# Remote-controlled mine-roller vehicle

**Who needs it**
- Emergency services clearing anti-personnel mines from farmland before searchers enter.
- Nobody may be near the vehicle while it works.

**Product**
- An unmanned tracked vehicle that pushes a heavy mine roller.

**Performance**
- Press a lane at least 2.4 m wide, with no gap over 50 mm.
- Put at least 15 kN of weight on each metre of lane, on average.
- Follow local hollows 120 mm deep, ground from 0.6 m below to 1.5 m above track level, and 8° of crossfall.
- Sweep at 3 km/h or more against 31 kN of roller drag.
- Turn within a 16 m radius. The tracks run only on pressed ground.
- Work 8 hours on one filling.

**Safety and environment**
- Mines hold up to 250 g of explosive. Keep tracks and engine at least 3 m from the blast, and protect them from fragments.
- Operator 300 m away. Stopping starts within 1 s of a lost signal.
- Hold on a 20° slope without power.
- Fan guarding to ISO 13857.
- Mud and dust, −20 to +40 °C.

**Transport and interfaces**
- At most 9.0 m long, 3.5 m wide, 3.0 m high and 18 t, roller fitted.
- Customers stock one crawler track chain: 170 mm pitch, 420 mm wide, 22 mm pins. Use it.
- 24 V electrics.

**Business**
- 10 vehicles a year, at €350,000 each or less. Customers repair them with farm-machinery spares.
- We are a heavy-equipment builder with machining, fabrication, gear cutting, assembly and paint shops. Regional suppliers offer forgings, mouldings, castings, extrusions, springs, heat treatment, hydraulics and electronics.

# The design

## What the ground demands

The roller drags with 31 kN. About 9 t rests on the tracks, so I allow another 9 kN of rolling resistance: 40 kN in all. The worst frame loads come at a ditch edge, where the roller hangs, and in a blast, which throws it up.

| Choice | Taken | Rejected, and why |
|---|---|---|
| Roller | Loose discs | A rigid drum bridges every hollow narrower than the lane |
| Steering | Swivelling push frame | Skid steering must drag 60 kN of discs sideways: 60 × 0.6 × 5.97 m = 215 kNm. The tracks give 42 × 1.435 = 60 kNm |
| Roller height | Floats on the ground | Lifting the discs takes 60 × 4.13 = 248 kNm. The carrier noses over at an estimated 90 kNm |
| Drive | Diesel and crawler gearbox | Hydrostatic drive costs more and needs parts that farm workshops don't stock |

## Discs that find the hollows

Twenty cast discs, 750 mm across, run loose on a fixed 140 mm axle. Each is about 0.038 m³ × 7,850 = 300 kg. Their 350 mm bores leave 210 mm of float. The axle sits 60 mm below their centres, so a disc can fall 60 + 105 = 165 mm before it hangs. With the axle there, the push lifts it by about 1 kN in a 120 mm hollow, which leaves 1.9 kN on the ground; heavy drag raises the axle and leaves less.

Rims are 104 mm wide, and 30 mm cheeks space them. The cheeks face away from the two hangers, so a 30 mm hanger fits in the same 31 mm rim gap. A 30 mm plate disc fills the middle, where the gap would otherwise be 91 mm.

Side play can gather at a hanger. Discs 130 mm wide over the cheek, with a 25 mm plate disc, would leave 85 mm of it and open a gap of 115 mm. So the discs are faced to 134 mm, which leaves 16 mm. Cheeks only 550 mm across keep each disc at 300 kg.

## A long frame with three freedoms

The discs touch the ground 4.1 m ahead of the tracks. The open fork has 100 × 10 mm square-tube arms. Behind it, a roll bearing gives ±10°, a pitch pivot −10° to +25°, and a king pin ±25°.

The push beam is 160 × 16 mm square tube. With the roller hanging on the lower stop it bears 90 kNm / 370 cm³ = 243 MPa, which suits S355. The 130 mm roll spindle bears 42.5 kNm / 215 cm³ = 198 MPa at its root. An estimated 340 MPa in its 12 mm fillet calls for 42CrMo4.

A blast can throw the frame up. A spring plunger on the beam then strikes an anvil on the shield before the steel stop is met. Running straight, it absorbs only (1.9 + 6.8) / 2 kN × 40 mm = 0.17 kJ, so the stop takes the rest. What a blast puts on stop and beam is still to be worked out.

## Pull and swing

| Axis | Needs | Has |
|---|---|---|
| Each sprocket, straight ahead and in turns | 20 kN × 0.379 m = 7.6 kNm | 8 kNm rated, 16 peak |
| Outer sprocket in a turn, were the inner track unclutched | 40 kN × 0.379 m = 15.2 kNm | 16 kNm peak, for short spells only, so the inner clutch slips instead |
| Frame yaw on the move, all drag on one half | 31 × 0.68 = 21 kNm | 37 kNm at full lock, from two 80/45 cylinders at 160 bar |
| Control levers | To be measured | 445 N × 130 mm = 58 Nm at least |

At peak pull the tracks take 84 kN × 0.99 m/s = 83 kW. A 130 kW engine leaves room for losses and the fan. The ratio is 4.2 × 4.4 × 64/14 = 84.5, so 2,100 rpm gives 24.9 rpm at the sprockets.

Steering clutches slip at 900 Nm. That protects the 1,500 Nm cardan shafts, and puts 3,960 Nm on bevel boxes rated at 5,000. In a turn the controller eases the inner clutch until it slips at 7,600 / (4.4 × 64/14) = 378 Nm, so that both tracks pull. At 16 kNm the sprocket shaft's 90 mm relief sees 111 MPa in torsion. It turns in two 30220 taper roller bearings.

Four sprung bogies carry the vehicle. Each idler's recoil spring is preloaded to 764 N/mm × 76 mm = 58 kN. That holds the 42 kN that rated reverse pull puts on an idler, but yields before the 84 kN at peak.

## Armour, stopping and lines

Wear steel of 450 HB goes where fragments arrive: 12 mm on shield and aprons, 8 mm on hull walls, 6 mm on their hatches, 20 mm under the belly. To hold the price, the top covers are 6 mm S355.

Five electric actuators work the clutch, range, throttle and steering levers. Two monitored stop channels cut power without the controller. The brake valve then drains, which frees the drive and lets springs apply both parking brakes, and the fuel solenoid closes.

Most cables run inside the hull and roof posts; the front camera's lead crosses behind the shield. Steering hoses and the stroke-sensor cable end at the cylinders, behind the aprons. Nothing runs along the push frame.

## Made ten at a time

| Pieces | Material | Process and what it asks |
|---|---|---|
| Discs | Cast steel | Sand cast, 200 a year, then faced to width; 1.5° draft, stock on back and cheek. A square of 104 mm plate would weigh 459 kg before its cheek is added |
| Bogie arms, road wheels, idlers | Cast steel | Sand cast, then bored; stock on machined faces |
| Fork, yoke, beam, hitch, chassis | S355 | Cut plate and sawn tube, welded; pivot seats bored afterwards |
| Shield, aprons, walls, centre disc, sprockets | Wear steel | Cut as flat outlines |
| Roller axle, spindles, pins, sprocket shafts | 42CrMo4 | Sawn or turned; shaft splines hobbed |
| Final-drive gears | 16MnCr5 | Hobbed, case-hardened; pinion spline masked |
| Pivot bushes | Phosphor bronze | Turned |
| Axle trumpets | Ductile iron | Turned and bored |
| Springs | Spring steel | Coiled |
| Control box | Aluminium 5052 | Cut and folded |

Engine, gearbox, brakes, bevel boxes, track chains, cylinders, bearings and cassette seals are bought.

## Building and reaching it

1. Weld the chassis and hull.
2. Fit final drives, radiator, power pack and controls.
3. Add hitch, push beam, aprons and shield.
4. Fit the running gear and close the tracks.
5. Bolt on belly plates, doors and covers.
6. Add the yoke, fork and loaded roller.

One cross-bolted collar at each end releases the four outer discs; the inner ones also need a hanger unbolted. Side doors reach the engine's filters and injection pump. The tension nuts shift each idler 90 mm in all, over half a pitch, so a worn track can lose a link.

## Check against the brief

| Target | Verdict |
|---|---|
| Lane 2.4 m | Met: 2.72 m with the outer discs pushed inward |
| Gaps up to 50 mm | Met at drawn size: 31 mm when evenly spaced, and 30 + 12 + 4 = 46 mm when all side play gathers at a hanger. That leaves 4 mm for wear and tolerances, and 4 / 17 = 0.24 mm off the width of each disc uses it up. Searchers will walk this lane, so the gap has to be measured as the discs wear, and beyond 50 mm a second, offset pass is needed. Spacer rings to take up wear and tolerances must still be drawn. So little play lets less soil fall through: clogging in wet clay is to be tested |
| 15 kN per metre | Met: 59.5 / 2.73 = 22 kN/m |
| Hollows of 120 mm | To be tested: 165 mm with the axle 60 mm below the discs' centres, but heavy drag lets it climb in the bores, which shortens the fall. To keep 120 mm at 31 kN, the frame must bear on the discs with more than 31 × 15 / 104 = 4.5 kN, at which a disc that low just hangs; its weight there is to be summed, and if it is less, the bores must grow |
| −0.6 to +1.5 m; 8° crossfall | Met: −0.71 to +1.75 m; 10° |
| 3 km/h at 31 kN | Drive met by estimate, straight ahead: 3.55 km/h at 7.6 of 8 kNm, with a guessed 9 kN of rolling resistance. Above 11 kN, the drive line needs a higher rating. Grip to be tested, above all in turns. With the inner track unclutched, the outer one would pull alone near its peak, and on loose soil that fails: 0.6 × 44 = 26 kN of grip under one track, against 40. So the inner steering clutch slips instead of opening, and each track pulls 20 kN. The gearbox is ordered for the heat, 20 kN × 0.10 m/s = 2 kW, which its maker still has to confirm. Whether the cylinders then still turn the carrier is to be tested |
| 16 m turn | Met: (4.27 + 1.70 cos 25°) / sin 25° = 13.7 m at the tracks' centre, under 15 m over the outermost corner |
| Tracks on pressed ground | Missed at full lock, where the outer track runs about 0.2 m outside. Met in a steady turn up to 15° of yaw, a 23 m radius; entering and leaving a turn is to be tested, and tighter turns belong on cleared ground. Two narrower discs must be added at each end, 0.25 m together: 2.98 + 0.5 = 3.48 m in all. All discs must be lighter, so that the roller's weight and drag stay as they are, at 59.5 / 3.23 = 18 kN/m; the longer axle needs new sums |
| 8 hours | Met by estimate: 280 L at about 15 L/h |
| 3 m from the blast | Met: 4.1 m straight, 3.7 m at full lock, 3.3 m at full lock with the frame at its upper stop |
| Fragments, 250 g blast | To be tested; the thin top covers and the open louvres are the weak points, and need wear steel and baffles if fragments pass |
| 300 m control | To be tested |
| Stopping starts within 1 s | Met: the receiver's relays open within 0.5 s |
| 20° hold | Brakes met: 85 kN against 54. Track grip alone falls short: 0.6 × 88 × cos 20° = 50 kN. Whether roller drag holds the other 4 is to be tested; otherwise the carrier needs ballast |
| ISO 13857 | Met: 19 mm slots, 150 mm from the fan at the front wall and 320 mm at the doors, where 120 mm is asked |
| Mud, dust, −20 to +40 °C | To be tested |
| Transport size | Met: 8.18 × 2.98 × 2.69 m, within 9.0 × 3.5 × 3.0 m |
| 18 t | Met: 16 t, to be weighed |
| Stocked track chain, 24 V | Met: 170 mm pitch, 420 mm wide, 22 mm pins; two 12 V batteries in series |
| Farm-machinery spares | Met for bearings and fan belt, in standard sizes. Missed for our own parts, such as discs and gears, and for the specially ordered gearboxes: we must stock these as spares, which the buyer has yet to accept |
| €350,000 | Not costed, which must be done before release; bought crawler drive and limited wear steel serve it, but facing the discs costs more, and adding four will too |

The roller can't be raised. A ditch deeper than 0.71 m puts the frame on its lower stop. Beyond about 0.89 m the discs hang from it and can tip the carrier forward, so the operator must go round.

The model that follows doesn't have the wider roller yet. That, the gearbox maker's word on the slipping clutch and the open points above hold up its release.

design.py (build123d, millimetres) builds the pieces and their assembly, and ends with product, the parts list, where each made piece names the folder of its shop programs. Its other words: bodies: what moves as one, the first standing still; joins: how the copies of a body hold; joints: a tree, each at 0 in the pose drawn; stops: copies that meet at the end of a range; loops: pins that close a linkage; couples: gears, screws, belts and cables; followers: pushed along until they touch; rolls: how it runs on the floor; springs: their two ends; cables: drawn only; order: each copy with the way it comes from, and how far; show: about six seconds of the product at work; along: threaded on before the wire is fixed; digs: goes into the ground; yearly: how many are made in a year; spec: the ratings, loads, sizes and flows of such a product; drives: what moves each axis; tools: tool points with their payload. Part 1 of 6:

FILE: design.py
"""Remote-controlled tracked demining vehicle with a pushed disc roller.

x points to the machine's left, y to its rear, z up; y = 0 is the idler axle.
A turned piece is two lists of (diameter, length) steps from z = 0: outside, then inside;
two more numbers in a step give the chamfer, or the Round, at its start and at its end.
An outline is a list of corners (x, y) or (x, y, radius).
"""
import math
from functools import cache

from build123d import *


class Round(float):
    """The radius in a corner of a turned piece."""


# ---- Fasteners: ISO 261 pitch, ISO 273 clearance hole, across flats, head height, nut height
THREAD_PITCH = {3: 0.5, 4: 0.7, 5: 0.8, 6: 1, 8: 1.25, 10: 1.5, 12: 1.75, 16: 2, 20: 2.5, 24: 3}
CLEAR = {3: 3.4, 4: 4.5, 5: 5.5, 6: 6.6, 8: 9, 10: 11, 12: 13.5, 16: 17.5, 20: 22, 24: 25}
FLATS = {6: 10, 8: 13, 10: 16, 12: 18, 16: 24, 20: 30, 24: 36}
HEAD_H = {6: 4, 8: 5.3, 10: 6.4, 12: 7.5, 16: 10, 20: 12.5, 24: 15}
NUT_H = {6: 5.2, 16: 14.8, 20: 18, 24: 21.5}
LOCK_NUT_H = {6: 7, 16: 19.6, 20: 24, 24: 28.7}
LEAD_IN, BUSH_FIT, BUSH_PLAY = 1, 0.09, 0.2
# Bolts are class 8.8; those in tapped holes go in with sealing thread locker, which is not drawn

# ---- Roller
DISC_D, DISC_RIM, DISC_BORE, DISC_PITCH = 750, 104, 350, 135
DISC_RIBS, RIB_H, RIB_ANGLE = 26, 8, 1.3
CHEEK_D, CHEEK_H, CHEEK_BLEND = 550, 30, 12
INNER_DISCS, OUTER_DISCS, DISC_GAP, CENTRE_DISC_T = 6, 4, 0.5, 30  # side play of 12 between the hangers and 4 outside each
AXLE_D, AXLE_BORE, AXLE_HALF = 140, 70, 1472  # outside diameter
AXLE_S, AXLE_H, AXLE_FOOT = -30, -650, 120
WASHER_D, WASHER_T = 420, 25
AXLE_HOLE = AXLE_D + 3  # hot-rolled tube may be 1 % over size
COLLAR = ([(205, 22), (193, 16), (205, 14), (195, 16)], [(AXLE_HOLE, 53), (AXLE_BORE, 15)])
COLLAR_BOLT_Z, COLLAR_BOLT_HOLE, COLLAR_SEAT, COLLAR_SPOT, COLLAR_CLOCK = 26, 20.5, 94, 46, 45
HANGER_T, HANGER_TOP, HANGER_WASHER_T = 30, 620, 4
CRUSH_D, CRUSH_WALL = 38, 6
HANGER_BOLTS = [80 + 162 * k for k in range(4)]

# ---- Fork and yoke: s runs back from the fork's tips, h up from its middle plane
FORK_TIP, FORK_FALL = (0, -4480, 960), 5
TUBE, TUBE_WALL, TUBE_R = 100, 10, 14
ARM_X, ARM_L, CROSS_S = 775, 1370, 690
ARM_DRAIN_D, ARM_DRAIN_S = 11, ARM_L - 20  # the arms are open in front and fall toward their flanges, so each has a drain underneath
GUSSET_T, GUSSET_HALF, GUSSET_REACH = 10, 400, 440
FLANGE_T = 20
FLANGE_BOLTS = [(20, 84), (92, 84), (20, -84), (92, -84), (112, 0)]
YOKE_S, YOKE_T, YOKE_HALF, YOKE_END, YOKE_BACK = ARM_L + 2 * FLANGE_T, 12, 925, 230, 360
YOKE_DEPTH, YOKE_WEB_X, YOKE_REAR_WEB, YOKE_END_WEB = 490, 840, 478, 200
EYE_T, EYE_S, YOKE_BOLT_X = 12, 410, 380
CHAIN_WIRE, CHAIN_PITCH, CHAIN_W, CHAIN_LINKS, CHAIN_SAG_A = 10, 35, 34, 27, 225
LUG_T, LUG_DROP, LUG_HOLE, LUG_R = 8, 26, 26, 25

# ---- Roll bearing
# With the roller hanging over a ditch the spindle's root bears 42.5 kN m: 200 MPa, and 340 in its fillet
ROLL_D, ROLL_SEAT, ROLL_RANGE, ROLL_FILLET, ROLL_FLANGE, ROLL_BUSH_L = 130, 145, 10, 12, 16, 80
SLEEVE_D, ROLL_SEAT_L = 178, ROLL_BUSH_L + 2
ROLL_SLEEVE = ([(SLEEVE_D, YOKE_DEPTH)], [(ROLL_SEAT, ROLL_SEAT_L), (134, YOKE_DEPTH - 2 * ROLL_SEAT_L), (ROLL_SEAT, ROLL_SEAT_L)])
THRUST_CAP_D, THRUST_CAP_T, THRUST_PCD = 176, 20, 90
ROLL_BUSH = ([(THRUST_CAP_D, ROLL_FLANGE), (ROLL_SEAT + BUSH_FIT, ROLL_BUSH_L)], [(ROLL_D, ROLL_BUSH_L + ROLL_FLANGE, ROLL_FILLET, LEAD_IN)])
END_PLATE_T, SPINDLE_COLLAR, SPINDLE_SPIGOT = 25, 28.5, 110
ROLL_SPINDLE = ([(ROLL_D - BUSH_PLAY, YOKE_DEPTH + 2 * ROLL_FLANGE + 1, LEAD_IN, Round(ROLL_FILLET)), (SLEEVE_D, SPINDLE_COLLAR), (SPINDLE_SPIGOT - 0.4, END_PLATE_T)], [])
PEG_D, PEG_X, STOP_PLATE_T = 60, 180, 40
PEG_L = END_PLATE_T + SPINDLE_COLLAR + ROLL_FLANGE - 2.5

# ---- Push beam and buffer: s runs back from the beam's front end
# Over a ditch the roller hangs on the lower stop with 90 kN m at most, at which the carrier noses over: 240 MPa in the beam
# Up a bank the carrier rears at 77 kN m: 290 kN on the upper stop, 130 MPa in it and 105 in the beam's cheeks
BEAM, BEAM_WALL, BEAM_R, BEAM_L, BEAM_FALL = 160, 16, 24, 2190, 9
PITCH_RANGE = (-10, 25)
PIVOT_D, PIVOT_SEAT, BUSH_FLANGE, BOSS_D, BEAM_CHEEK_T, BEAM_CHEEK_R, HITCH_X = 80, 95, 8, 130, 20, 88, 120
BOSS_L = 2 * (HITCH_X - BUSH_FLANGE) - 1
BOSS_BORE, PIVOT_BUSH_L = 90, 60
BUSH_SEAT = (PIVOT_SEAT, PIVOT_BUSH_L + 2)
PIVOT_BOSS = ([(BOSS_D, BOSS_L)], [BUSH_SEAT, (BOSS_BORE, BOSS_L - 2 * BUSH_SEAT[1]), BUSH_SEAT])
PIVOT_BUSH = ([(120, BUSH_FLANGE), (PIVOT_SEAT + BUSH_FIT, PIVOT_BUSH_L)], [(PIVOT_D, PIVOT_BUSH_L + BUSH_FLANGE)])
SADDLE_S, SADDLE_W, SADDLE_H, SADDLE_WALL, SADDLE_R, SADDLE_LIP = 1160, 120, 100, 8, 12, (180, 54, 8)
BUFFER_S, BUFFER_RISE = 1264, 44
BUFFER_STROKE = 88  # the upper stop is met after 40 when running straight and 83 at full lock
CUP_D, CUP_L, CUP_FLOOR, CUP_SLOT = 180, 145, 25, (12, -8, 100)
CUP_NOTCH_D, CUP_NOTCHES = 20, [24 + 24 * k for k in range(4)]
GUIDE_D, GUIDE_SEAT, GUIDE_SPIGOT, GUIDE_BUSH_L = 50, 60, 40, 140
BUFFER_CUP = ([(CUP_D, CUP_L)], [(162, CUP_L - CUP_FLOOR), (GUIDE_SPIGOT, CUP_FLOOR)])
BUFFER_SPRING = dict(wire=22, outer=156, active_coils=8, free_length=345, fitted_length=330)
PLUNGER_L, PLUNGER_WAIST, PLUNGER_HEAD, PLUNGER_NOSE = BUFFER_SPRING["fitted_length"] - BUFFER_STROKE, 10, 22, 16
PLUNGER = ([(100, PLUNGER_L), (156, PLUNGER_HEAD), (96, PLUNGER_NOSE, LEAD_IN, Round(14))],
           [(GUIDE_SEAT, GUIDE_BUSH_L), (GUIDE_D + 1, PLUNGER_WAIST), (64, PLUNGER_L + PLUNGER_HEAD + PLUNGER_NOSE - GUIDE_BUSH_L - PLUNGER_WAIST)])
BUFFER_BUSH = ([(GUIDE_SEAT + BUSH_FIT, GUIDE_BUSH_L)], [(GUIDE_D, GUIDE_BUSH_L)])
GUIDE_L = BUFFER_STROKE + GUIDE_BUSH_L + PLUNGER_WAIST
BUFFER_GUIDE = ([(GUIDE_D - BUSH_PLAY, GUIDE_L), (GUIDE_SPIGOT - 0.1, CUP_FLOOR - 8)], [])

# ---- Hitch, steering and aprons
# The discs can't be skidded sideways, so the machine steers as an articulated one: two cylinders swing the frame about a king pin, to a turning radius of 13.7 m
NOSE_Y, NOSE_T, HITCH_PLATE_T, HITCH_T, STOP_D, STOP_REACH = -100, 30, 30, 25, 60, 860
KING_Y, YAW_RANGE, SWIVEL_FLOOR, SWIVEL_TOP, SWIVEL_TAIL, WELD_LAND = -214, 25, (265, 305), (630, 690), 80, 18
POST_PLAY = (2, 0.5)  # the swivel hangs on the upper bush; the gap under the lower one takes up the scatter of its welds
POST_Z = (SWIVEL_FLOOR[1] + BUSH_FLANGE + POST_PLAY[0], SWIVEL_TOP[0] - BUSH_FLANGE - POST_PLAY[1])
POST_H = POST_Z[1] - POST_Z[0]
KING_POST = ([(BOSS_D, POST_H)], [BUSH_SEAT, (BOSS_BORE, POST_H - 2 * BUSH_SEAT[1]), BUSH_SEAT])
SHELF_Z, SHELF_T, SHELF_R = (325, 570), 40, 85
HITCH_BOLTS = [(x, z) for x in (-335, -265, 265, 335) for z in (405, 530)]
PIVOT_PIN = ([(PIVOT_D - BUSH_PLAY, 2 * (HITCH_X + HITCH_T))], [])  # 80 H9/c9
KING_PIN = ([(PIVOT_D - BUSH_PLAY, SWIVEL_TOP[1] - SWIVEL_FLOOR[0])], [])
FLAG_T, FLAG_REACH, FLAG_SPREAD = 10, 70, 22
RAM_BORE, RAM_ROD, RAM_TUBE, RAM_STROKE, RAM_CLOSED = 80, 45, 95, 300, 576
RAM_PIN, RAM_EYE_R, RAM_FORK, RAM_NECK, RAM_PORT = 35, 35, 79, 47, (85, 19, 75)
RAM_BASE, RAM_END, RAM_Z = (305, 25), (215, -695), SHELF_Z[0] + SHELF_T / 2  # from the king pin
RAM_BUSH = (39, 30)
CYLINDER_PIN, PIN_FLATS = ([(48, 8), (RAM_PIN - 0.05, RAM_FORK + 0.5), (19.5, 5), (24, 34)], []), 41
APRON_FOOT, APRON_LEAN, APRON_SWEEP = (0, -1390, 285), 18, 10
APRON_W, APRON_H, APRON_T, APRON_GAP = 660, 475, 12, 105
APRON_RIBS, APRON_BOLTS, APRON_BACK = (100, 270), [(y, z) for y in (205, 325) for z in (160, 222)], 365

# ---- Shield, in a frame that leans back along its seam
SHIELD_FOOT, SHIELD_LEAN, SHIELD_SWEEP, SHIELD_T = (0, -590, 740), 21, 19, 12
SHIELD_W, SHIELD_H, WING_LOW, NOTCH_TOP, TAB_IN, TAB_OUT, TAB_LOW = 1015, 1240, 300, 190, 370, 492, -230
SHIELD_RIBS, SHIELD_RIB_T, SHIELD_DEPTH, SHIELD_BOLT_W = (445, 1030), 20, 340, 750
LEG_T, LEG_GAP, LEG_BOLTS = 20, 3, [(y, z) for y in (-190, -110) for z in (360, 450, 540)]
ANVIL_Y, ANVIL_Z, ANVIL_T, ANVIL_R, ANVIL_SWEEP = -700, 1142, 15, 45, 27
ANVIL_FLAT, ANVIL_WING, ANVIL_HALF_H, ANVIL_TIP_H, ANVIL_NOTCH = 192, 196, 126, 95, (130, -66)
ANVIL_SLOT, ANVIL_SLOT_W = 70, 82
RING_D, RING_WIRE = 130, 16
CAMERA_AT, CAMERA_FOOT, CAMERA_NECK, CAMERA_HALF, CAMERA_DIP = (-32, 60), 170, 75, 30, 12  # it looks past the ring, down at the roller and the lane

# ---- Tracks and running gear
TRACK_PITCH, TRACK_LINKS, TRACK_W, GAUGE = 170, 47, 420, 1435
TRACK_X = GAUGE / 2
LINK_EYE, LINK_PIN, GROUSER, LINK_PLATE, LINK_RIB, LINK_HORNS = 22, 22, 50, 12, 9, (28, 52)
TRACK_DRIFT = 2.9  # the track has 3 of play each way and runs against its guide horns
FRONT_EYES, REAR_EYES = [(-160, -122), (-30, 30), (122, 160)], [(-202, -168), (-100, -62), (62, 100), (168, 202)]
WHEEL_R, WHEEL_IN, WHEEL_OUT, WHEEL_HUB = 190, 55, 125, 130
NUT_WELL_D, NUT_SEAT = 80, 114  # nut and axle end lie sunk in the wheel's hub, so that they pass the recoil spring when the bogie rocks
BOGIE_Y, BOGIE_Z, BOGIE_REACH, BOGIE_RANGE = (930, 2040), 350, 250, 10
WHEEL_Z = GROUSER + LINK_EYE + WHEEL_R
HORN_H, ARM_BOSS_R, ARM_BOSS_L, ARM_WEB, ARM_SEAT, JOURNAL_D = 155, 62, 100, 25, 80, 70
HORN_NECK, HORN_TIP, HORN_ROOT, HORN_FILLET = 70, 36, 50, 30
SPRING_BAR = dict(grade="51CrV4, 1500 MPa", shot_peened=True, preset=True)  # bogie and recoil springs are hot-coiled, hardened and ground flat at their ends
BOGIE_SPRING = dict(wire=28, outer=140, active_coils=10, free_length=466, fitted_length=430)  # 16 kN fitted, 43 kN at full bump
JOURNAL_ROOT, BUMP_HALF, BUMP_ROOT, BUMP_TIP = 4, 21, (-28, 26), (-9, 22)
ARM_BUSH = ([(ARM_SEAT + BUSH_FIT, ARM_BOSS_L - 2 * JOURNAL_ROOT)], [(JOURNAL_D, ARM_BOSS_L - 2 * JOURNAL_ROOT)])
IDLER_R, IDLER_Z, IDLER_HALF, IDLER_WEB, IDLER_DRUM = 310, 410, 95, 12, (260, 278)
# In reverse the idler bears twice the track's pull, 42 kN rated and 84 at the peak, which puts 19 kN m on its crank
CRANK_THROW, CRANK_X, CRANK_L, CRANK_T, CRANK_RECOIL, ROD_SWING = 120, 435, 190, 80, 16.7, 17.2
CRANK_JOURNAL, CRANK_SEAT, CRANK_BOSS_D, CRANK_SEAT_L, CRANK_HOLE = 100, 112, 140, 75, 75
CRANK_BOSS = ([(CRANK_BOSS_D, CRANK_L)], [(CRANK_SEAT, CRANK_SEAT_L), (106, CRANK_L - 2 * CRANK_SEAT_L), (CRANK_SEAT, CRANK_SEAT_L)])
CRANK_BUSH = ([(CRANK_SEAT + BUSH_FIT, CRANK_SEAT_L - JOURNAL_ROOT)], [(CRANK_JOURNAL, CRANK_SEAT_L - JOURNAL_ROOT)])
CARRIER_R, CARRIER_Y, CARRIER_Z = 85, (640, 1760), 700
SPROCKET_Y, SPROCKET_Z, SPROCKET_TEETH, SPROCKET_T, SPROCKET_PCD = 2865, 450, 14, 50, 230
SPROCKET_R = TRACK_PITCH / 2 / math.sin(math.pi / SPROCKET_TEETH)
RECOIL_SPRING = dict(wire=36, outer=180, active_coils=7.5, free_length=496, fitted_length=420)  # 58 kN fitted, 85 kN at full stroke
RECOIL_X, RECOIL_Y, RECOIL_HEAD, RECOIL_SEAT_T, RECOIL_BODY, RECOIL_STROKE = 494, 170, 40, 25, 96, 35
RECOIL_T, RECOIL_D, RECOIL_PLAY, RECOIL_GUSSET_Z, BALL_WASHER_T = 40, 50, 1.2, 75, 26  # the rod tilts 1.4 degrees in the bracket as the crank swings
RECOIL_BRACKET_Y = RECOIL_Y + RECOIL_HEAD + RECOIL_SEAT_T + RECOIL_SPRING["fitted_length"]
TENSION_D, TENSION_PITCH, TENSION_NUT_H, TENSION_GRIP = 42, 3, 34, 70
TENSION_OUT, TENSION_IN = 60, 30  # together over half a pitch, so that a link can be taken out of a worn track
TENSION_PIN, TENSION_EYE_T, TENSION_EYE_R, TENSION_EYE_L = 55, 60, 46, 50
TENSION_SCREW = ([(50, 6), (37, 8), (TENSION_D, RECOIL_Y + TENSION_OUT + TENSION_GRIP - TENSION_EYE_L - 14)], [])
RECOIL_ROD = ([(120, RECOIL_HEAD), (RECOIL_BODY, RECOIL_SEAT_T + RECOIL_SPRING["fitted_length"] - RECOIL_STROKE),
               (RECOIL_D - RECOIL_PLAY, RECOIL_STROKE + RECOIL_T - 5), (37, 8), (TENSION_D, 105)],
              [(TENSION_D + 0.5, TENSION_GRIP + TENSION_OUT + TENSION_IN + 5)])
# ISO 355 taper roller bearings: bore, outside, width, cone width, cup width, roller, apex
SMALL_BEARING = (50, 90, 21.75, 20, 17, 9.4, -128)
LARGE_BEARING = (100, 180, 37, 34, 29, 18.8, -259.3)
MEDIUM_BEARING = (65, 100, 23, 23, 17.5, 8, -149)
HUB_HALF, CUP_BACK, HUB_BORE, SEAL_D, SEAL_W = 75, 39, 80, 70, 12
CONE_BACK = CUP_BACK + SMALL_BEARING[2]
CONE_FRONT = CONE_BACK - SMALL_BEARING[3]
SMALL_SEAT, MEDIUM_SEAT, LARGE_SEAT = SMALL_BEARING[1] - 0.03, MEDIUM_BEARING[1] - 0.03, LARGE_BEARING[1] - 0.04  # N7
HUB_INSIDE = [(SMALL_SEAT, HUB_HALF - CUP_BACK), (HUB_BORE, 2 * CUP_BACK), (SMALL_SEAT, HUB_HALF - CUP_BACK)]
IDLER_CUP_BACK, IDLER_SEAL_D, MEDIUM_BORE = 37, 80, 90
IDLER_CONE_BACK = IDLER_CUP_BACK + MEDIUM_BEARING[2]
IDLER_INSIDE = [(MEDIUM_SEAT, HUB_HALF - IDLER_CUP_BACK), (MEDIUM_BORE, 2 * IDLER_CUP_BACK), (MEDIUM_SEAT, HUB_HALF - IDLER_CUP_BACK)]
SEAT_D, THREAD_END = 50.01, [(42, 6), (45, 16)]  # k6 seat; relief and M45 x 1.5
SETTING_GAP = 1  # shims between one cone of a pair and its shoulder set the play, so that the nuts clamp hubs and cones solid
WHEEL_SEAT_L = NUT_SEAT - 6 - CONE_FRONT
WHEEL_AXLE = (THREAD_END[::-1] + [(SEAT_D, WHEEL_SEAT_L), (60, 2 * CONE_FRONT - SETTING_GAP), (SEAT_D, WHEEL_SEAT_L + SETTING_GAP)] + THREAD_END, [])
KEY, KEY_Z, KEYWAY_FLOOR, KEYWAY_TOP = (14, 9, 36), 84, 19.5, 28.8  # DIN 6885 for a shaft of 50
SPIGOT_D = 60
IDLER_CAP, IDLER_CAP_PCD = ([(300, 14), (230, 22), (150, 24)], [(92, 30)]), 264
CARRIER_CAP, CARRIER_CAP_PCD = ([(160, 12), (96, 28)], [(80, 30)]), 130
CARRIER_RIM = HUB_HALF - WHEEL_IN
CARRIER = ([(2 * CARRIER_R, CARRIER_RIM), (110, 2 * (HUB_HALF - CARRIER_RIM)), (2 * CARRIER_R, CARRIER_RIM)], HUB_INSIDE)

# ---- Chassis
RAIL_X, RAIL_T, RAIL_LOW, RAIL_TOP, RAIL_FLANGE, RAIL_TIP, DECK_Z = 400, 20, 274, 605, 90, -220, 900
CROSS_TUBE_D, CROSS_TUBE_WALL, STUB_COLLAR, PAD_T, RETAINER_T = 108, 16, 50, 30, 12
RETAINER_PCD, GREASE_WAY = 44, 14
CRANK_TUBE_WALL, CRANK_TUBE_HALF, BOGIE_TUBE_HALF = 25, 270, TRACK_X - ARM_BOSS_L - 1 - STUB_COLLAR
# Each stub is bevelled down to a land and butt-welded through the tube's whole wall, on its spigot as backing, which is turned to suit the tube's bore.
# A jig holds the journals in line. The crank's seam lies in the open between the rails and bears 83 MPa at rated pull, a bogie's 40 at rest
TUBE_PLAY, SPIGOT_PLAY, SPIGOT_L, ROOT_LAND = 1.6, 0.6, 80, 2
BOGIE_STUB = ([(CROSS_TUBE_D - 2 * CROSS_TUBE_WALL - SPIGOT_PLAY, SPIGOT_L), (CROSS_TUBE_D, STUB_COLLAR, CROSS_TUBE_WALL - ROOT_LAND, LEAD_IN),
               (JOURNAL_D - BUSH_PLAY, 2 * ARM_BOSS_L + 2, Round(JOURNAL_ROOT), LEAD_IN)], [])
CRANK_STUB = ([(CROSS_TUBE_D - 2 * CRANK_TUBE_WALL - SPIGOT_PLAY, SPIGOT_L), (CROSS_TUBE_D, RAIL_X - CRANK_TUBE_HALF, CRANK_TUBE_WALL - ROOT_LAND, LEAD_IN),
               (130, CRANK_X - 0.5 - RAIL_X), (CRANK_JOURNAL - BUSH_PLAY, CRANK_L + 1, Round(JOURNAL_ROOT), LEAD_IN)], [])
SPINDLE_END = [(SEAT_D - 0.01, 2 * CONE_BACK - 8)] + THREAD_END
CRANK_FACE, PIN_HALF = CRANK_X + CRANK_L, TENSION_EYE_T / 2 + 0.5
IDLER_SPINDLE = (THREAD_END[::-1] + [(TENSION_PIN - BUSH_PLAY, 2 * PIN_HALF), (CRANK_HOLE - 0.2, CRANK_FACE - RECOIL_X - PIN_HALF),
                                    (IDLER_SEAL_D, TRACK_X - IDLER_CONE_BACK - CRANK_FACE), (MEDIUM_BEARING[0], 2 * IDLER_CONE_BACK - 8), (56, 8), (60, 18)], [])
CARRIER_SPINDLE = ([(SPIGOT_D - 0.3, PAD_T - 2), (SEAL_D, TRACK_X - CONE_BACK - RAIL_X - PAD_T)] + SPINDLE_END, [])
BELLY_T, BELLY_GAP, BELLY_STRIP_W, BELLY_BOLT_Y = 20, 2, 120, (-590, 0, 590)

# ---- Final drives
CASE_FRONT, CASE_REAR, CASE_LOW, CASE_TOP, CASE_T, CASE_END_T, BAY_X = 2595, 3105, 240, 740, 30, 20, 200
MODULE, PINION_TEETH, GEAR_TEETH, SHIFT, BACKLASH, GEAR_W, GEAR_X = 6, 14, 64, 0.3, 0.2, 88, 274
QUENCH_R = 1.2  # at the gear's hub, where a sharp corner would crack in hardening
ROOT_FILLET = [(0.32, 0.94), (0.15, 0.8), (0.04, 0.6), (0, 0.35)]  # height in modules, share of the gap's width
GEAR_CENTRES, PINION_RISE, BEVEL_RATIO = MODULE * (PINION_TEETH + GEAR_TEETH) / 2, 50, 4.4
PINION_Y = SPROCKET_Y - GEAR_CENTRES * math.cos(math.radians(PINION_RISE))
PINION_Z = SPROCKET_Z + GEAR_CENTRES * math.sin(math.radians(PINION_RISE))
TRUMPET_SPIGOT, TRUMPET_FLANGE, TRUMPET_PCD, TRUMPET_END = 210, 25, 262, 640
INNER_CUP_X, OUTER_CUP_X = 402, 584
INNER_CONE_X, OUTER_CONE_X, HUB_END_X = INNER_CUP_X - LARGE_BEARING[2], OUTER_CUP_X + LARGE_BEARING[2], 760
TRUMPET = ([(TRUMPET_SPIGOT - 0.15, CASE_T), (300, TRUMPET_FLANGE), (215, TRUMPET_END - RAIL_X - TRUMPET_FLANGE)],
           [(LARGE_SEAT, INNER_CUP_X - RAIL_X + CASE_T), (160, OUTER_CUP_X - INNER_CUP_X), (LARGE_SEAT, TRUMPET_END - OUTER_CUP_X)])
SHAFT_THREAD, SHAFT_X = [(86, 6), (90, 20)], GEAR_X - 20  # relief and M90 x 2
# The splines have the gear hob's 20 degree teeth in place of those of DIN 5480
SPLINE_MODULE, SPLINE_PLAY, HOB_RELIEF = 2, 0.2, 20
SHAFT_SPLINE, PINION_SPLINE = (99.6, 48), (63.6, 30)  # tip diameter, teeth
SPLINE_TIP, SPLINE_BORE, SHAFT_SEAT = SHAFT_SPLINE[0], 92, 100.03  # n5 seat
# The sprocket's hub is centred by a pilot at its inner end and by the spline's tips at its outer end; an O-ring keeps the oil from the spline
HUB_PILOT, PILOT_PLAY, O_RING_GROOVE = 28, 0.05, (104.7, 4)
SPROCKET_SHAFT = (SHAFT_THREAD[::-1] + [(SPLINE_TIP, INNER_CONE_X - GEAR_X - 6 - HOB_RELIEF), (90.2, HOB_RELIEF), (SHAFT_SEAT, LARGE_BEARING[3]),
                                        (116, OUTER_CONE_X - INNER_CONE_X - 2 * LARGE_BEARING[3] - SETTING_GAP), (SHAFT_SEAT, LARGE_BEARING[3] + SETTING_GAP + HUB_PILOT),
                                        (90.2, HOB_RELIEF), (SPLINE_TIP, HUB_END_X - 6 - OUTER_CONE_X - HUB_PILOT - HOB_RELIEF)] + SHAFT_THREAD, [])
HUB_FLANGE, HUB_SPIGOT, HUB_NOSE = 30, 170, 150
SPROCKET_HUB = ([(HUB_NOSE, TRACK_X - SPROCKET_T / 2 - HUB_FLANGE - OUTER_CONE_X), (290, HUB_FLANGE), (HUB_SPIGOT - 1, HUB_END_X - TRACK_X + SPROCKET_T / 2)],
                [O_RING_GROOVE, (SHAFT_SEAT + PILOT_PLAY, HUB_PILOT), (SPLINE_BORE, HUB_END_X - OUTER_CONE_X - HUB_PILOT - O_RING_GROOVE[1])])
BULL_GEAR = ([(MODULE * (GEAR_TEETH + 2 - 2 * SHIFT), GEAR_W), (128, INNER_CONE_X - GEAR_X - GEAR_W)], [(SPLINE_BORE, INNER_CONE_X - GEAR_X)])
PINION_END_X, PINION_SEAT, PINION_SHOULDER, SHIM_T = 110, 65.03, 72, 1  # n6 seat
PINION_CUPS = (BAY_X + CASE_T - MEDIUM_BEARING[4], RAIL_X - 4)
PINION_SHAFT = ([(PINION_SPLINE[0], PINION_CUPS[0] - PINION_END_X - HOB_RELIEF), (54.2, HOB_RELIEF), (PINION_SEAT, MEDIUM_BEARING[2]),
                 (PINION_SHOULDER, GEAR_X - 2 - PINION_CUPS[0] - MEDIUM_BEARING[2]), (MODULE * (PINION_TEETH + 2 + 2 * SHIFT), GEAR_W + 4),
                 (PINION_SHOULDER, PINION_CUPS[1] - MEDIUM_BEARING[2] - GEAR_X - GEAR_W - 2), (PINION_SEAT, MEDIUM_BEARING[2])], [])
PINION_CAP_SEAT, PINION_CAP_PCD = 120, 142
PINION_CAP = ([(PINION_CAP_SEAT - 0.15, 24), (164, 16)], [(MEDIUM_SEAT, 20 + SHIM_T), (86, 5)])
BEVEL_X, BEVEL_NOSE, BEVEL_PCD, BEVEL_BOLTS, BEVEL_SPIGOT, BEVEL_R, BEVEL_HUB, CROWN_D = 105, 250, 170, 6, 8, 182, 90, 310
COVER_T, COVER_BOLTS = 8, [(x, y) for x in (-85, 85) for y in (-200, 0, 200)]
OIL_PLUGS, LEDGE_BAR = (20, 390), (30, 20)  # drain and level plug over the case floor: the oil stands 30 over the lowest rollers of the pinion's bearings
TOW_Z, TOW_REACH, TOW_HOLE = 480, 75, 50
COUPLING_D, COUPLING_T, COUPLING_PCD = 130, 14, 106

# ---- Engine, gearbox and controls
ENGINE_Y, CRANK_Z, BLOCK_L, BELL_L, BELL_R, BELL_PCD = 510, 760, 780, 120, 275, 520
GEARBOX_Y, GEARBOX_L, GEARBOX_TOP, OUTPUT_Y = ENGINE_Y + BLOCK_L + BELL_L, 700, 125, 2215
GEARBOX_RATIO, FLYWHEEL_END, SPLINE, TRANSFER_Y, TRANSFER_W, TRANSFER_R = 4.2, 95, 46, 610, 40, 100
TRANSFER_PINION_R = math.hypot(BEVEL_X, CRANK_Z - PINION_Z) - TRANSFER_R - 0.5
FOOT_T, MOUNT_T, ENGINE_FEET, GEARBOX_FOOT = 25, 15, (30, 810), 560
BRAKE_D, BRAKE_L, BRAKE_FLANGE, BRAKE_PCD, BRAKE_SPIGOT = 160, 75, 16, 200, (100, 6)
VALVE_AT, VALVE_H, VALVE_SCREWS = (300, 370, 15), 40, [(-20.25, -15.5), (20.25, -16.25), (20.25, 16.25), (-20.25, 15.5)]  # ISO 4401 size 03
FAN_Z, FAN_R, CRANK_PULLEY_R, FAN_PULLEY_R, BELT_Y = 400, 330, 90, 75, -25
ALTERNATOR_AT, ALTERNATOR_PULLEY_R, BLADE_PITCH = (-265, -10), 35, -22  # the fan draws the air in through the front wall
RADIATOR_Y, RADIATOR_T, RADIATOR_HALF, RADIATOR_TOP = 310, 90, 375, 1570
COWL_L, RADIATOR_STAY, STAY_T = 92, (415, 1535), 10
STACK_AT, STACK_D, STACK_H, INTAKE_AT, INTAKE_D, INTAKE_H = (-270, 190), 90, 45, (270, 900), 100, 135
TAIL_R, TAIL_REACH, TAIL_LAP = 75, 470, 38
OIL_PUMP_X, OIL_PUMP_PORTS, HOSE_Z = 280, (785, 840), 955
OIL_TANK, OIL_BLOCK, OIL_PORTS = (160, 320, 320), 46, {"pressure": -62, "suction": -26, "left": 26, "right": 58}
TEE_X, TEE_Z, TEE_REACH, SENSOR_WAY = 345, {"left": 690, "right": 735}, 26, (300, 664)
RELAY_AT, RELAY_D, RELAY_H, RELAY_EAR = (425, 1470), 48, 70, 36
LEVER_R, LEVER_START, LEVER_T, LEVER_Z, THROTTLE_Z = 150, 30, 14, 949, 530
CONTROLS = [("clutch", 1, 1640, 150), ("range", -1, 1640, 100), ("left steering", 1, 2060, 76), ("right steering", -1, 2060, 76)]
SPINDLE_X, THROTTLE_AT, THROTTLE_STROKE, PUMP_TOP = 60, (-70, 400), 44, 493
ACTUATOR_L, ACTUATOR_EYE, ACTUATOR_PIN = 275, 20, 10
FLOOR_Y, FLOOR_HALF, FLOOR_T, FLOOR_BOLTS = (1560, 2560), 445, 8, [(x, y) for x in (-422, 422) for y in (1600, 2520)]
TANK, TANK_Y, TANK_STRAPS = (840, 500, 670), 2840, (-150, 150)
SENDER_X, SENDER_D, SENDER_H = -120, 70, 12  # the head of its level sender
BATTERY, BATTERY_X, BATTERY_Y = (353, 175, 190), -554, (1720, 2220)  # EN 50342 size L5
BATTERY_POST, POST_D, FUSE_REACH = (140, -55), 18, 45
STRAP_W, STRAP_T, STRAP_FOOT, STRAP_PAD, STRAP_GAP, STOP_BAR_L = 50, 5, 55, 5, 4, 200
EARTH_AT = (-BATTERY_X, BATTERY_Y[0] - BATTERY[0] / 2 - STRAP_FOOT + 20)
BOX_Y, BOX_L, BOX_W, BOX_H, BOX_T, BOX_R, BOX_LIP, BUFFER_H = 2330, 320, 272, 110, 4, 5, 36, 20
BOX_FEET = [(x, y) for x in (-122, 122) for y in (-120, 120)]
BOX_SCREWS = [(x, y * (BOX_L / 2 + 26)) for x in (-100, 100) for y in (-1, 1)]
GLAND_X, GLAND_Z, GLAND_D = [22 * (k - 5) for k in range(11)], 65, 20
ENTRY, ENTRY_WINDOW, ENTRY_SCREWS = (266, 44, 15), (234, 22), [(x, z) for x in (-126, 126) for z in (-12, 12)]  # every plug passes the window
LID_GAP, LID_FOAM = 2, 3
BOARD, BOARD_Y, STANDOFF_H, SOCKET_PITCH, SOCKET_Y, INLET_PLACE = (224, 160, 1.6), -45, 10, 19, 65, 6.5
BOARD_HOLES = [(x, y) for x in (-95, 0, 95) for y in (-75, 75)]
RADIO, RADIO_AT, RADIO_EAR = (60, 70, 28), (52, 85), 37

# ---- Hull and roof
HULL_X, HULL_T, HULL_FRONT, HULL_REAR, HULL_EAVE, HULL_TOP, HULL_TUCK = 650, 8, 260, 3250, 1600, 1690, 1010
FENDER_T, LEDGE_T = 12, 12
LOUVRE, LOUVRE_PITCH = 19, 27
DOOR, DOOR_AT, DOOR_LAP = (800, 620), (780, 1260), 50
DOOR_BOLTS = [(y * (DOOR[0] - DOOR_LAP) / 2, z * (DOOR[1] - DOOR_LAP) / 2) for y in (-1, 1) for z in (-1, 1)]
ENGINE_LID, ENGINE_LID_Y, ENGINE_LID_BOLTS = (500, 340), 430, [(x, y) for x in (-225, 225) for y in (-110, 110)]
BOW_L, BOW_H, BOW_Y, LOOM_Z = 880, 50, (900, 1560, 2110), 1629
LEDGE_IN, LEDGE_OUT, ROOF_SPLIT, TOP_T, TOP_BOLT_X = 480, 560, 2200, 6, 515
FRONT_TOP_BOLTS, REAR_TOP_BOLTS = (320, 930, 1540, 2150), (2260, 2730, 3200)
HATCH_L, HATCH_H, HATCH_T, HATCH_Y, HATCH_Z = 1440, 250, 6, 1930, (1075, 1470)
HATCH_BOLTS = [(y, z) for y in (-690, 690) for z in (-90, 90)]
HANDLE_L, HANDLE_H, HANDLE_D, HANDLE_R, HANDLE_Y = 165, 62, 14, 28, 610
SEAM_Z, HOOD_Y, HOOD_Z, HOOD_OUT, HOOD_H, HOOD_W, HOOD_T, HOOD_BROW, HOOD_TIP = 1260, 1480, 1336, 100, 128, 160, 4, 24, 8
PANEL_AT, PANEL, SWITCH_HOLE, SWITCH_DEPTH = (280, 1400), (400, 130, 3), 22.5, 44
SWITCH_X = {"Stop button": -130, "Key switch": -40, "Supply fuse": 40, "Master handle": 120}
PANEL_BOLTS = [(x, z) for x in (-185, 185) for z in (-50, 50)]
REAR_CAMERA_Z = 1595
ROOF_HALF, ROOF_Y, ROOF_Z, ROOF_T, FASCIA_H, FASCIA_Y, FASCIA_T = 445, (250, 2060), 2460, 5, 130, 385, 6
POST, POST_WALL, POST_R, REAR_POST, FRONT_POST_X, REAR_POST_X = 50, 4, 6, 80, 409, 355
LAMP_X, LAMP_DROP, LAMP_HOLE, AERIALS = 273, 55, 12.5, [(-370, 520), (300, 1300)]
MAST_AT, MAST_D, MAST_TOP, MAST_CAP_T = (472, 1690), 48, 2565, 12

# ---- Materials and finishes
S355, S235, WEAR, CAST = "structural steel S355", "mild steel S235", "wear steel 450 HB", "cast steel"
ALLOY, CASE_STEEL, BRONZE, ALUMINIUM = "alloy steel 42CrMo4", "case-hardening steel 16MnCr5", "phosphor bronze", "aluminium 5052-H32"
GREY, FRAME_GREY, HULL_GREY, DARK, GEAR_GREY = "#5a626e paint", "#485154 paint", "#656866 paint", "#35383b paint", "#45423e paint"
DISC_GREY, OILED = "#423e3d paint", "steel"
DRAFT = 1.5
SLOPE = math.tan(math.radians(DRAFT))
STOCK = 3


# ======================================================================== Modelling helpers
PIECES = {}
BOTTOM = (Align.CENTER, Align.CENTER, Align.MIN)
TOP = (Align.CENTER, Align.CENTER, Align.MAX)
UP, DOWN, FRONT, REAR, LEFT, RIGHT = (0, 0, 1), (0, 0, -1), (0, -1, 0), (0, 1, 0), (1, 0, 0), (-1, 0, 0)
SIDES = (1, -1)


def made(name, material, finish, **more):
    """Enters a piece that the shop makes in the list of pieces."""
    PIECES[name] = {"folder": name.lower().replace(" ", "_"), "material": material, "finish": finish, **more}
    return cache


def bought(name, sold_as, material, finish, grams, **more):
    """Enters a piece that is bought in the list of pieces."""
    PIECES[name] = {"bought": sold_as, "material": material, "finish": finish, "grams": grams, **more}
    return cache


def thread(male, d, start, end, pitch=None):
    return {"male": male, "d": d, "pitch": pitch or THREAD_PITCH[d], "from": list(start), "to": list(end)}


def sin(degrees):
    return math.sin(math.radians(degrees))


def cos(degrees):
    return math.cos(math.radians(degrees))


def tan(degrees):
    return math.tan(math.radians(degrees))


def polar(r, angle):
    return r * cos(angle), r * sin(angle)


def bolt_circle(d, count, first=0, centre=(0, 0)):
    return [(centre[0] + d / 2 * cos(first + 360 * k / count), centre[1] + d / 2 * sin(first + 360 * k / count)) for k in range(count)]


def at(origin, z=UP, x=None):
    """A place from its origin, its z axis and, where it matters, its x axis."""
    return Location(Plane(origin, x_dir=x or ((0, 1, 0) if abs(Vector(z).normalized().X) > 0.999 else Vector(z).cross(Vector(1, 0, 0)).cross(Vector(z))), z_dir=z))


def spot(frame, x=0, y=0, z=0):
    return (frame * Pos(x, y, z)).position


def way(frame, direction=UP):
    return spot(frame, *direction) - frame.position


def sized(points, d):
    return [(x, y, d) for x, y in points]


def oblong(x0, x1, y0, y1, r=0):
    return [(x0, y0, r), (x1, y0, r), (x1, y1, r), (x0, y1, r)]


def both_sides(half):
    """An outline that is symmetric about the y axis, from its right half."""
    return list(half) + [(-p[0], *p[1:]) for p in half[::-1] if p[0]]


def rounded(corners):
    """The face of an outline."""
    if sum(a[0] * b[1] - a[1] * b[0] for a, b in zip(corners, corners[1:] + corners[:1])) < 0:
        corners = corners[::-1]
    points, blends = [Vector(*c[:2]) for c in corners], []
    for k, (p, c) in enumerate(zip(points, corners)):
        a, b = ((q - p).normalized() for q in (points[k - 1], points[(k + 1) % len(points)]))
        r, half = c[2] if len(c) > 2 else 0, a.get_angle(b) / 2
        blends.append([p + a * (r / tan(half)), p + (a + b).normalized() * (r / sin(half) - r), p + b * (r / tan(half))] if r else [p])
    edges = []
    for blend, following in zip(blends, blends[1:] + blends[:1]):
        edges += [Edge.make_three_point_arc(*blend)] if len(blend) == 3 else []
        edges.append(Edge.make_line(blend[-1], following[0]))
    return Face(Wire(edges))


def outline(corners, holes=(), windows=()):
    """A sketch: an outline, or a circle of that diameter, less round holes (x, y, d) and windows."""
    with BuildSketch() as face:
        if isinstance(corners, list):
            add(rounded(corners))
        else:
            Circle(corners / 2)
        if windows:
            add([rounded(window) for window in windows], mode=Mode.SUBTRACT)
        for d in sorted({hole[2] for hole in holes}):
            with Locations(*[hole[:2] for hole in holes if hole[2] == d]):
                Circle(d / 2, mode=Mode.SUBTRACT)
    return face.sketch


def length(steps):
    return sum(step[1] for step in steps)


def contour(steps, sign, open_end=True):
    """The corners (r, z) or (r, z, radius) of turned steps with a lead-in on every edge; sign is 1 outside and -1 inside."""
    points, z = [], 0
    for k, (d, long, *ends) in enumerate(steps):
        r, (first, last) = d / 2, ends or (LEAD_IN, LEAD_IN)
        before = k == 0 or sign * (d - steps[k - 1][0]) > 2 * LEAD_IN
        after = open_end if k == len(steps) - 1 else sign * (d - steps[k + 1][0]) > 2 * LEAD_IN
        points += [(r, z, first)] if isinstance(first, Round) else [(r - sign * first, z), (r, z + first)] if before else [(r, z)]
        z += long
        points += [(r, z, last)] if isinstance(last, Round) else [(r, z - last), (r - sign * last, z)] if after else [(r, z)]
    return points


def turned(outside, inside):
    """The half section of a turned piece, ready to revolve about z."""
    through = abs(length(inside) - length(outside)) < 0.01
    bore = contour(inside, -1, through) + ([] if through else [(0, length(inside)), (0, length(outside))])
    return Plane.XZ * rounded(contour(outside, 1) + bore[::-1])


def half_section(corners):
    return Plane.XZ * rounded(corners)


def box_section(w, h, wall, r):
    return outline(oblong(-w / 2, w / 2, -h / 2, h / 2, r), windows=[oblong(wall - w / 2, w / 2 - wall, wall - h / 2, h / 2 - wall, r - wall)])


def hat_section(span, high, foot, t, r):
    """A strip folded over something span wide and high tall, with a foot turned out at each end."""
    a = span / 2
    return outline([(a + foot, 0), (a + foot, t), (a + t, t, r), (a + t, high + t, r + t), (-a - t, high + t, r + t), (-a - t, t, r), (-a - foot, t),
                    (-a - foot, 0), (-a, 0, r + t), (-a, high, r), (a, high, r), (a, 0, r + t)])


def bore(origin, direction, d, depth):
    """Cuts a plain hole in the part being built."""
    with Locations(at(origin, direction)):
        Cylinder(d / 2, depth, align=BOTTOM, mode=Mode.SUBTRACT)


def boss(origin, direction, d, long):
    """Adds a cylinder to the part being built."""
    with Locations(at(origin, direction)):
        Cylinder(d / 2, long, align=BOTTOM)


def block(x0, x1, y0, y1, z0, z1, r=0, mode=Mode.ADD):
    """Adds a block with rounded upright edges to the part being built."""
    extrude(Pos(0, 0, z0) * rounded(oblong(x0, x1, y0, y1, r)), z1 - z0, mode=mode)


def tapped(origin, direction, d, depth):
    """Cuts a blind tapped hole, drilled three pitches deeper than its thread."""
    bore(origin, direction, d, depth)
    bore(origin, direction, round(d - THREAD_PITCH[d], 1), depth + 3 * THREAD_PITCH[d])


def spoke_windows(inner, outer, spoke, count, r):
    """The outlines of the windows between a wheel's spokes."""
    half = 180 / count
    a, b = (half - math.degrees(math.asin(spoke / 2 / radius)) for radius in (inner, outer))
    return [[(*polar(inner, t - a), r), (*polar(outer, t - b), r), (*polar(outer, t), outer / 2), (*polar(outer, t + b), r), (*polar(inner, t + a), r)]
            for t in (2 * half * k for k in range(count))]


def tooth_gaps(teeth, shift):
    """The gaps of a 20 degree involute spur gear that has a tooth on +x."""
    pitch_r = MODULE * teeth / 2
    base, root, tip = pitch_r * cos(20), pitch_r - MODULE * (1.25 - shift), pitch_r + MODULE * (1 + shift)
    thick = MODULE * (math.pi / 2 + 2 * shift * tan(20)) - BACKLASH

    def half_gap(r):
        roll = math.acos(min(base / r, 1))
        return math.degrees(math.pi / teeth - thick / 2 / pitch_r - tan(20) + math.radians(20) + math.tan(roll) - roll)

    start = max(base, root + MODULE / 2)
    radii = [start + (tip + 0.5 - start) * (k / 6) ** 1.5 for k in range(7)]
    with BuildSketch() as gap:
        with BuildLine():
            for s in SIDES:
                flank = [polar(r, s * half_gap(r)) for r in radii]
                Spline(*flank)
                Line(flank[-1], (tip + 3, 0))
                Spline(flank[0], *[polar(root + rise * MODULE, s * share * half_gap(start)) for rise, share in ROOT_FILLET])
            land = half_gap(start) * ROOT_FILLET[-1][1]
            ThreePointArc(polar(root, land), (root, 0), polar(root, -land))
        make_face()
    return [Rot(0, 0, 360 * (k + 0.5) / teeth) * gap.face() for k in range(teeth)]


def spline_shift(size):
    d, teeth = size
    return (d / SPLINE_MODULE - teeth) / 2 - 1


def spline(size, hub=False, centred=False):
    """The corners of a splined shaft with a tooth on +x, or of the hole in its hub."""
    (d, teeth), module = size, SPLINE_MODULE
    pitch_r = module * teeth / 2
    thick = module * (math.pi / 2 + 2 * spline_shift(size) * tan(20)) - (0 if hub else SPLINE_PLAY)
    radii = [d / 2 - 2.25 * module, d / 2 - 1.2 * module, d / 2 + (PILOT_PLAY / 2 if centred else 0.15 * module)]

    def half(r):
        roll = math.acos(min(pitch_r * cos(20) / r, 1))
        return math.degrees(thick / 2 / pitch_r + tan(20) - math.radians(20) - math.tan(roll) + roll)

    return [polar(r, 360 * k / teeth - s * half(r)) for k in range(teeth) for s in SIDES for r in radii[::s]]


def cut_spline(size, steps, k):
    """Cuts a spline on step k of the shaft being built."""
    extrude(Pos(0, 0, length(steps[:k])) * outline(size[0] + 4, windows=[spline(size)]), steps[k][1], mode=Mode.SUBTRACT)


def flat_ring(inner, outer, t):
    with BuildPart() as part:
        extrude(outline(outer, [(0, 0, inner)]), t)
    return part.part


def coil(spring):
    with BuildPart() as part:
        extrude(outline(spring["outer"], [(0, 0, spring["outer"] - 2 * spring["wire"])]), spring["fitted_length"])
    return part.part


# ======================================================================== Frames of the main links
FORK = Pos(FORK_TIP) * Rot(-FORK_FALL, 0, 0)
YOKE = FORK * Pos(0, YOKE_S, 0)
SPINDLE_S = -ROLL_FLANGE - 0.5
BEAM_S = SPINDLE_S + length(ROLL_SPINDLE[0])
PUSH = YOKE * Pos(0, BEAM_S, 0) * Rot(FORK_FALL - BEAM_FALL, 0, 0)
PIVOT = spot(PUSH, 0, BEAM_L, 0)
BUFFER = PUSH * at((0, BUFFER_S, (BEAM + SADDLE_H) / 2), (0, cos(BUFFER_RISE), sin(BUFFER_RISE)), (0, -sin(BUFFER_RISE), cos(BUFFER_RISE))) * Pos(22, 0, 0)

LOWER_STOP = spot(Rot(-BEAM_FALL - PITCH_RANGE[0], 0, 0), 0, -STOP_REACH, -(BEAM + STOP_D) / 2)
KING = Pos(0, KING_Y, 0)
AXLE = spot(FORK, 0, AXLE_S, AXLE_H)
DISC_Y = AXLE.Y + math.sqrt(((DISC_BORE - AXLE_D) / 2 - 0.1) ** 2 - (DISC_D / 2 - AXLE.Z) ** 2)  # the axle pushes on the front of the bores
APRON = Pos(APRON_FOOT) * Rot(-APRON_LEAN, 0, 0)
SHIELD = Pos(SHIELD_FOOT) * Rot(-SHIELD_LEAN, 0, 0)
SHIELD_BACK = SHIELD_T / cos(SHIELD_SWEEP)
ENGINE = Pos(0, ENGINE_Y, CRANK_Z)
GEARBOX = Pos(0, GEARBOX_Y, CRANK_Z)
FENDER_TOP = DECK_Z + FENDER_T
ANCHOR = ([(25, LEVER_Z - FENDER_TOP - FLOOR_T)], [])
BOX = Pos(0, BOX_Y, FENDER_TOP + FLOOR_T + BUFFER_H)
OIL_UNIT, RELAY = Pos(-BATTERY_X, BATTERY_Y[1], FENDER_TOP), Pos(*RELAY_AT, FENDER_TOP)
COVER_TOP = HULL_TOP + TOP_T
RAIL_Y = (NOSE_Y + NOSE_T, CASE_FRONT - CASE_END_T)
BELLY_L = (RAIL_Y[1] - 13 - NOSE_Y) / 2  # from under the nose plate to the lip of the case's floor
BELLY_Y = [NOSE_Y + BELLY_L * k for k in (0.5, 1.5)]


def swept(s, x, y, sweep, t):
    """The place of a plate whose back face starts at (s x, y) and is swept back; the right one is the left one turned over."""
    return at((s * x, y, 0), (sin(sweep), -s * cos(sweep), 0), (s * cos(sweep), sin(sweep), 0)) * Pos(0, 0, 0 if s > 0 else -t)


def anvil_wing(s):
    """The root of the anvil's wing on its front face, in the anvil's coordinates: x along the wing, z to the back."""
    r = ANVIL_R + ANVIL_T
    return Pos(s * (ANVIL_FLAT + r * sin(ANVIL_SWEEP)), 0, r * (1 - cos(ANVIL_SWEEP))) * Rot(0, -s * ANVIL_SWEEP, 0)


ANVIL = at((0, ANVIL_Y, ANVIL_Z), REAR, RIGHT)
LEFT_SHIELD = SHIELD * swept(1, 0, SHIELD_BACK, SHIELD_SWEEP, SHIELD_T)


# ======================================================================== Roller
def ribbed(d):
    """A disc's rim: round ribs with shallow hollows between them."""
    step, r = 360 / DISC_RIBS, d / 2
    with BuildSketch() as face:
        with BuildLine():
            for a in (step * k for k in range(DISC_RIBS)):
                ThreePointArc(polar(r - 2, a - RIB_ANGLE), polar(r, a), polar(r - 2, a + RIB_ANGLE))
                ThreePointArc(polar(r - 2, a + RIB_ANGLE), polar(r - RIB_H - 2, a + step / 2), polar(r - 2, a + step - RIB_ANGLE))
        make_face()
    return face.sketch


@made("Disc", CAST, DISC_GREY)
def make_disc():
    """Cast with stock on its back and its cheek, which are faced to bring it to width."""
    top, r, b = DISC_RIM + CHEEK_H, CHEEK_D / 2, DISC_BORE / 2
    with BuildPart() as part:
        loft([ribbed(DISC_D), Pos(0, 0, DISC_RIM) * ribbed(DISC_D - 2 * DISC_RIM * SLOPE)], ruled=True)
        revolve(half_section([(0, DISC_RIM - 5), (r + 20, DISC_RIM - 5), (r + 20, DISC_RIM), (r + CHEEK_H * SLOPE, DISC_RIM, CHEEK_BLEND), (r, top, 3), (0, top)]), Axis.Z)
        Cone(b, b + top * SLOPE, top, align=BOTTOM, mode=Mode.SUBTRACT)
    return part.part


@made("Centre disc", WEAR, DISC_GREY)
def make_centre_disc():
    with BuildPart() as part:
        extrude(ribbed(DISC_D), CENTRE_DISC_T, dir=UP)
        bore((0, 0, 0), UP, DISC_BORE, CENTRE_DISC_T)
    return part.part


@made("Roller axle", ALLOY, DISC_GREY)
def make_roller_axle():
    with BuildPart() as part:
        extrude(outline(AXLE_D, [(0, 0, AXLE_BORE)]), AXLE_HALF, both=True)
        for s in SIDES:
            bore((-AXLE_D / 2, 0, s * (WASHER_X + WASHER_T + COLLAR_BOLT_Z)), LEFT, COLLAR_BOLT_HOLE, AXLE_D)
    return part.part


HANGER_X = ARM_X + TUBE / 2
WASHER_X = HANGER_X + HANGER_T + OUTER_DISCS * DISC_PITCH


@made("End washer", S355, "#584438 paint")
def make_end_washer():
    with BuildPart() as part:
        extrude(outline(WASHER_D, [(0, 0, AXLE_HOLE)]), WASHER_T)
    return part.part


@made("End collar", S355, "#5c5a5a paint")
def make_end_collar():
    with BuildPart() as part:
        revolve(turned(*COLLAR), Axis.Z)
        for s in SIDES:
            bore((0, 0, COLLAR_BOLT_Z), (s, 0, 0), COLLAR_BOLT_HOLE, COLLAR_SEAT)
            bore((s * COLLAR_SEAT, 0, COLLAR_BOLT_Z), (s, 0, 0), COLLAR_SPOT, 20)
    return part.part


@made("Hanger", S355, FRAME_GREY, threads=[thread(False, 16, (AXLE_S, AXLE_H - AXLE_FOOT, HANGER_T / 2), (AXLE_S, AXLE_H + AXLE_D / 2 - AXLE_HOLE, HANGER_T / 2))])
def make_hanger():
    foot = AXLE_H - AXLE_FOOT
    corners = [(0, TUBE / 2), (0, -130, 350), (-225, -430, 200), (-175, foot, 100), (150, foot, 150), (HANGER_TOP, -120, 300), (HANGER_TOP, TUBE / 2)]
    with BuildPart() as part:
        extrude(outline(corners, [(s, 0, CLEAR[24]) for s in HANGER_BOLTS] + [(AXLE_S, AXLE_H - (AXLE_HOLE - AXLE_D) / 2 + 0.1, AXLE_HOLE)]), HANGER_T)
        bore((AXLE_S, foot, HANGER_T / 2), REAR, 16, AXLE_FOOT)
    return part.part


@made("Crush sleeve", S355, FRAME_GREY)
def make_crush_sleeve():
    with BuildPart() as part:
        extrude(outline(CRUSH_D, [(0, 0, CRUSH_D - 2 * CRUSH_WALL)]), TUBE / 2 - TUBE_WALL - 0.2, both=True)
    return part.part


# ======================================================================== Fork
@made("Fork arm", S355, FRAME_GREY)
def make_fork_arm():
    with BuildPart() as part:
        extrude(box_section(TUBE, TUBE, TUBE_WALL, TUBE_R), ARM_L)
        for s in HANGER_BOLTS:
            bore((-TUBE / 2, 0, s), LEFT, CLEAR[24], TUBE)
        bore((0, TUBE / 2, ARM_DRAIN_S), FRONT, ARM_DRAIN_D, TUBE_WALL)
    return part.part


@made("Cross member", S355, FRAME_GREY)
def make_cross_member():
    with BuildPart() as part:
        extrude(box_section(TUBE, TUBE, TUBE_WALL, TUBE_R), ARM_X - TUBE / 2, both=True)
        bore((0, -TUBE / 2, 100), REAR, 7, TUBE_WALL)  # vent
    return part.part


@made("Gusset", S355, FRAME_GREY)
def make_gusset():
    with BuildPart() as part:
        extrude(outline(both_sides([(GUSSET_HALF, 8 - TUBE / 2, 5), (GUSSET_HALF, TUBE / 2, 10), (TUBE / 2, GUSSET_REACH, 10)])), GUSSET_T)
    return part.part


@made("Fork eye", S355, FRAME_GREY)
def make_fork_eye():
    a = TUBE / 2 + 0.3
    with BuildPart() as part:
        extrude(outline([(-72, -72, 20), (72, -72, 20), (72, 62, 20), (-45, 215, 36), (-84, 110, 60)], [(-30, 112, 48)], [oblong(-a, a, -a, TUBE / 2, TUBE_R - 1)]), EYE_T)
    return part.part


@made("Joint flange", S355, FRAME_GREY)
def make_joint_flange():
    upper = [(145, 52, 6), (122, 52, 6), (122, 112, 26), (-10, 112, 26), (-10, 58, 6), (-62, 58, 6)]
    with BuildPart() as part:
        extrude(outline(upper + [(x, -y, r) for x, y, r in upper[::-1]], sized(FLANGE_BOLTS, CLEAR[16])), FLANGE_T)
    return part.part


@made("Flange rib", S355, FRAME_GREY)
def make_flange_rib():
    with BuildPart() as part:
        extrude(outline(both_sides([(108, 0), (108, 8), (50, 70, 10)])), GUSSET_T)
    return part.part


# ======================================================================== Yoke and roll bearing
YOKE_ROOT = math.sqrt((SLEEVE_D / 2) ** 2 - (TUBE / 2) ** 2)
SLANT = Vector(YOKE_WEB_X - YOKE_BACK, YOKE_END_WEB + YOKE_T - YOKE_REAR_WEB)


@made("Yoke plate", S355, FRAME_GREY)
def make_yoke_plate():
    with BuildPart() as part:
        extrude(outline([(YOKE_ROOT, 0), (YOKE_HALF, 0), (YOKE_HALF, YOKE_END, 10), (YOKE_BACK + 20, YOKE_DEPTH, 50), (YOKE_ROOT, YOKE_DEPTH)],
                        [(YOKE_BOLT_X, EYE_S, CLEAR[24])]), YOKE_T)
    return part.part


def yoke_web(start, end, holes=()):
    with BuildPart() as part:
        extrude(outline(oblong(start, end, -TUBE / 2, TUBE / 2), holes), YOKE_T)
    return part.part


@made("Yoke front web", S355, FRAME_GREY)
def make_yoke_front_web():
    return yoke_web(0, YOKE_WEB_X, [(0, 0, SLEEVE_D + 0.4)])


@made("Yoke rear web", S355, FRAME_GREY)
def make_yoke_rear_web():
    return yoke_web(0, YOKE_BACK, [(0, 0, SLEEVE_D + 0.4)])


@made("Yoke end web", S355, FRAME_GREY)
def make_yoke_end_web():
    return yoke_web(0, YOKE_END_WEB)


@made("Yoke slant web", S355, FRAME_GREY)
def make_yoke_slant_web():
    return yoke_web(0, SLANT.length, [(SLANT.length / 2, 0, 14)])  # vent
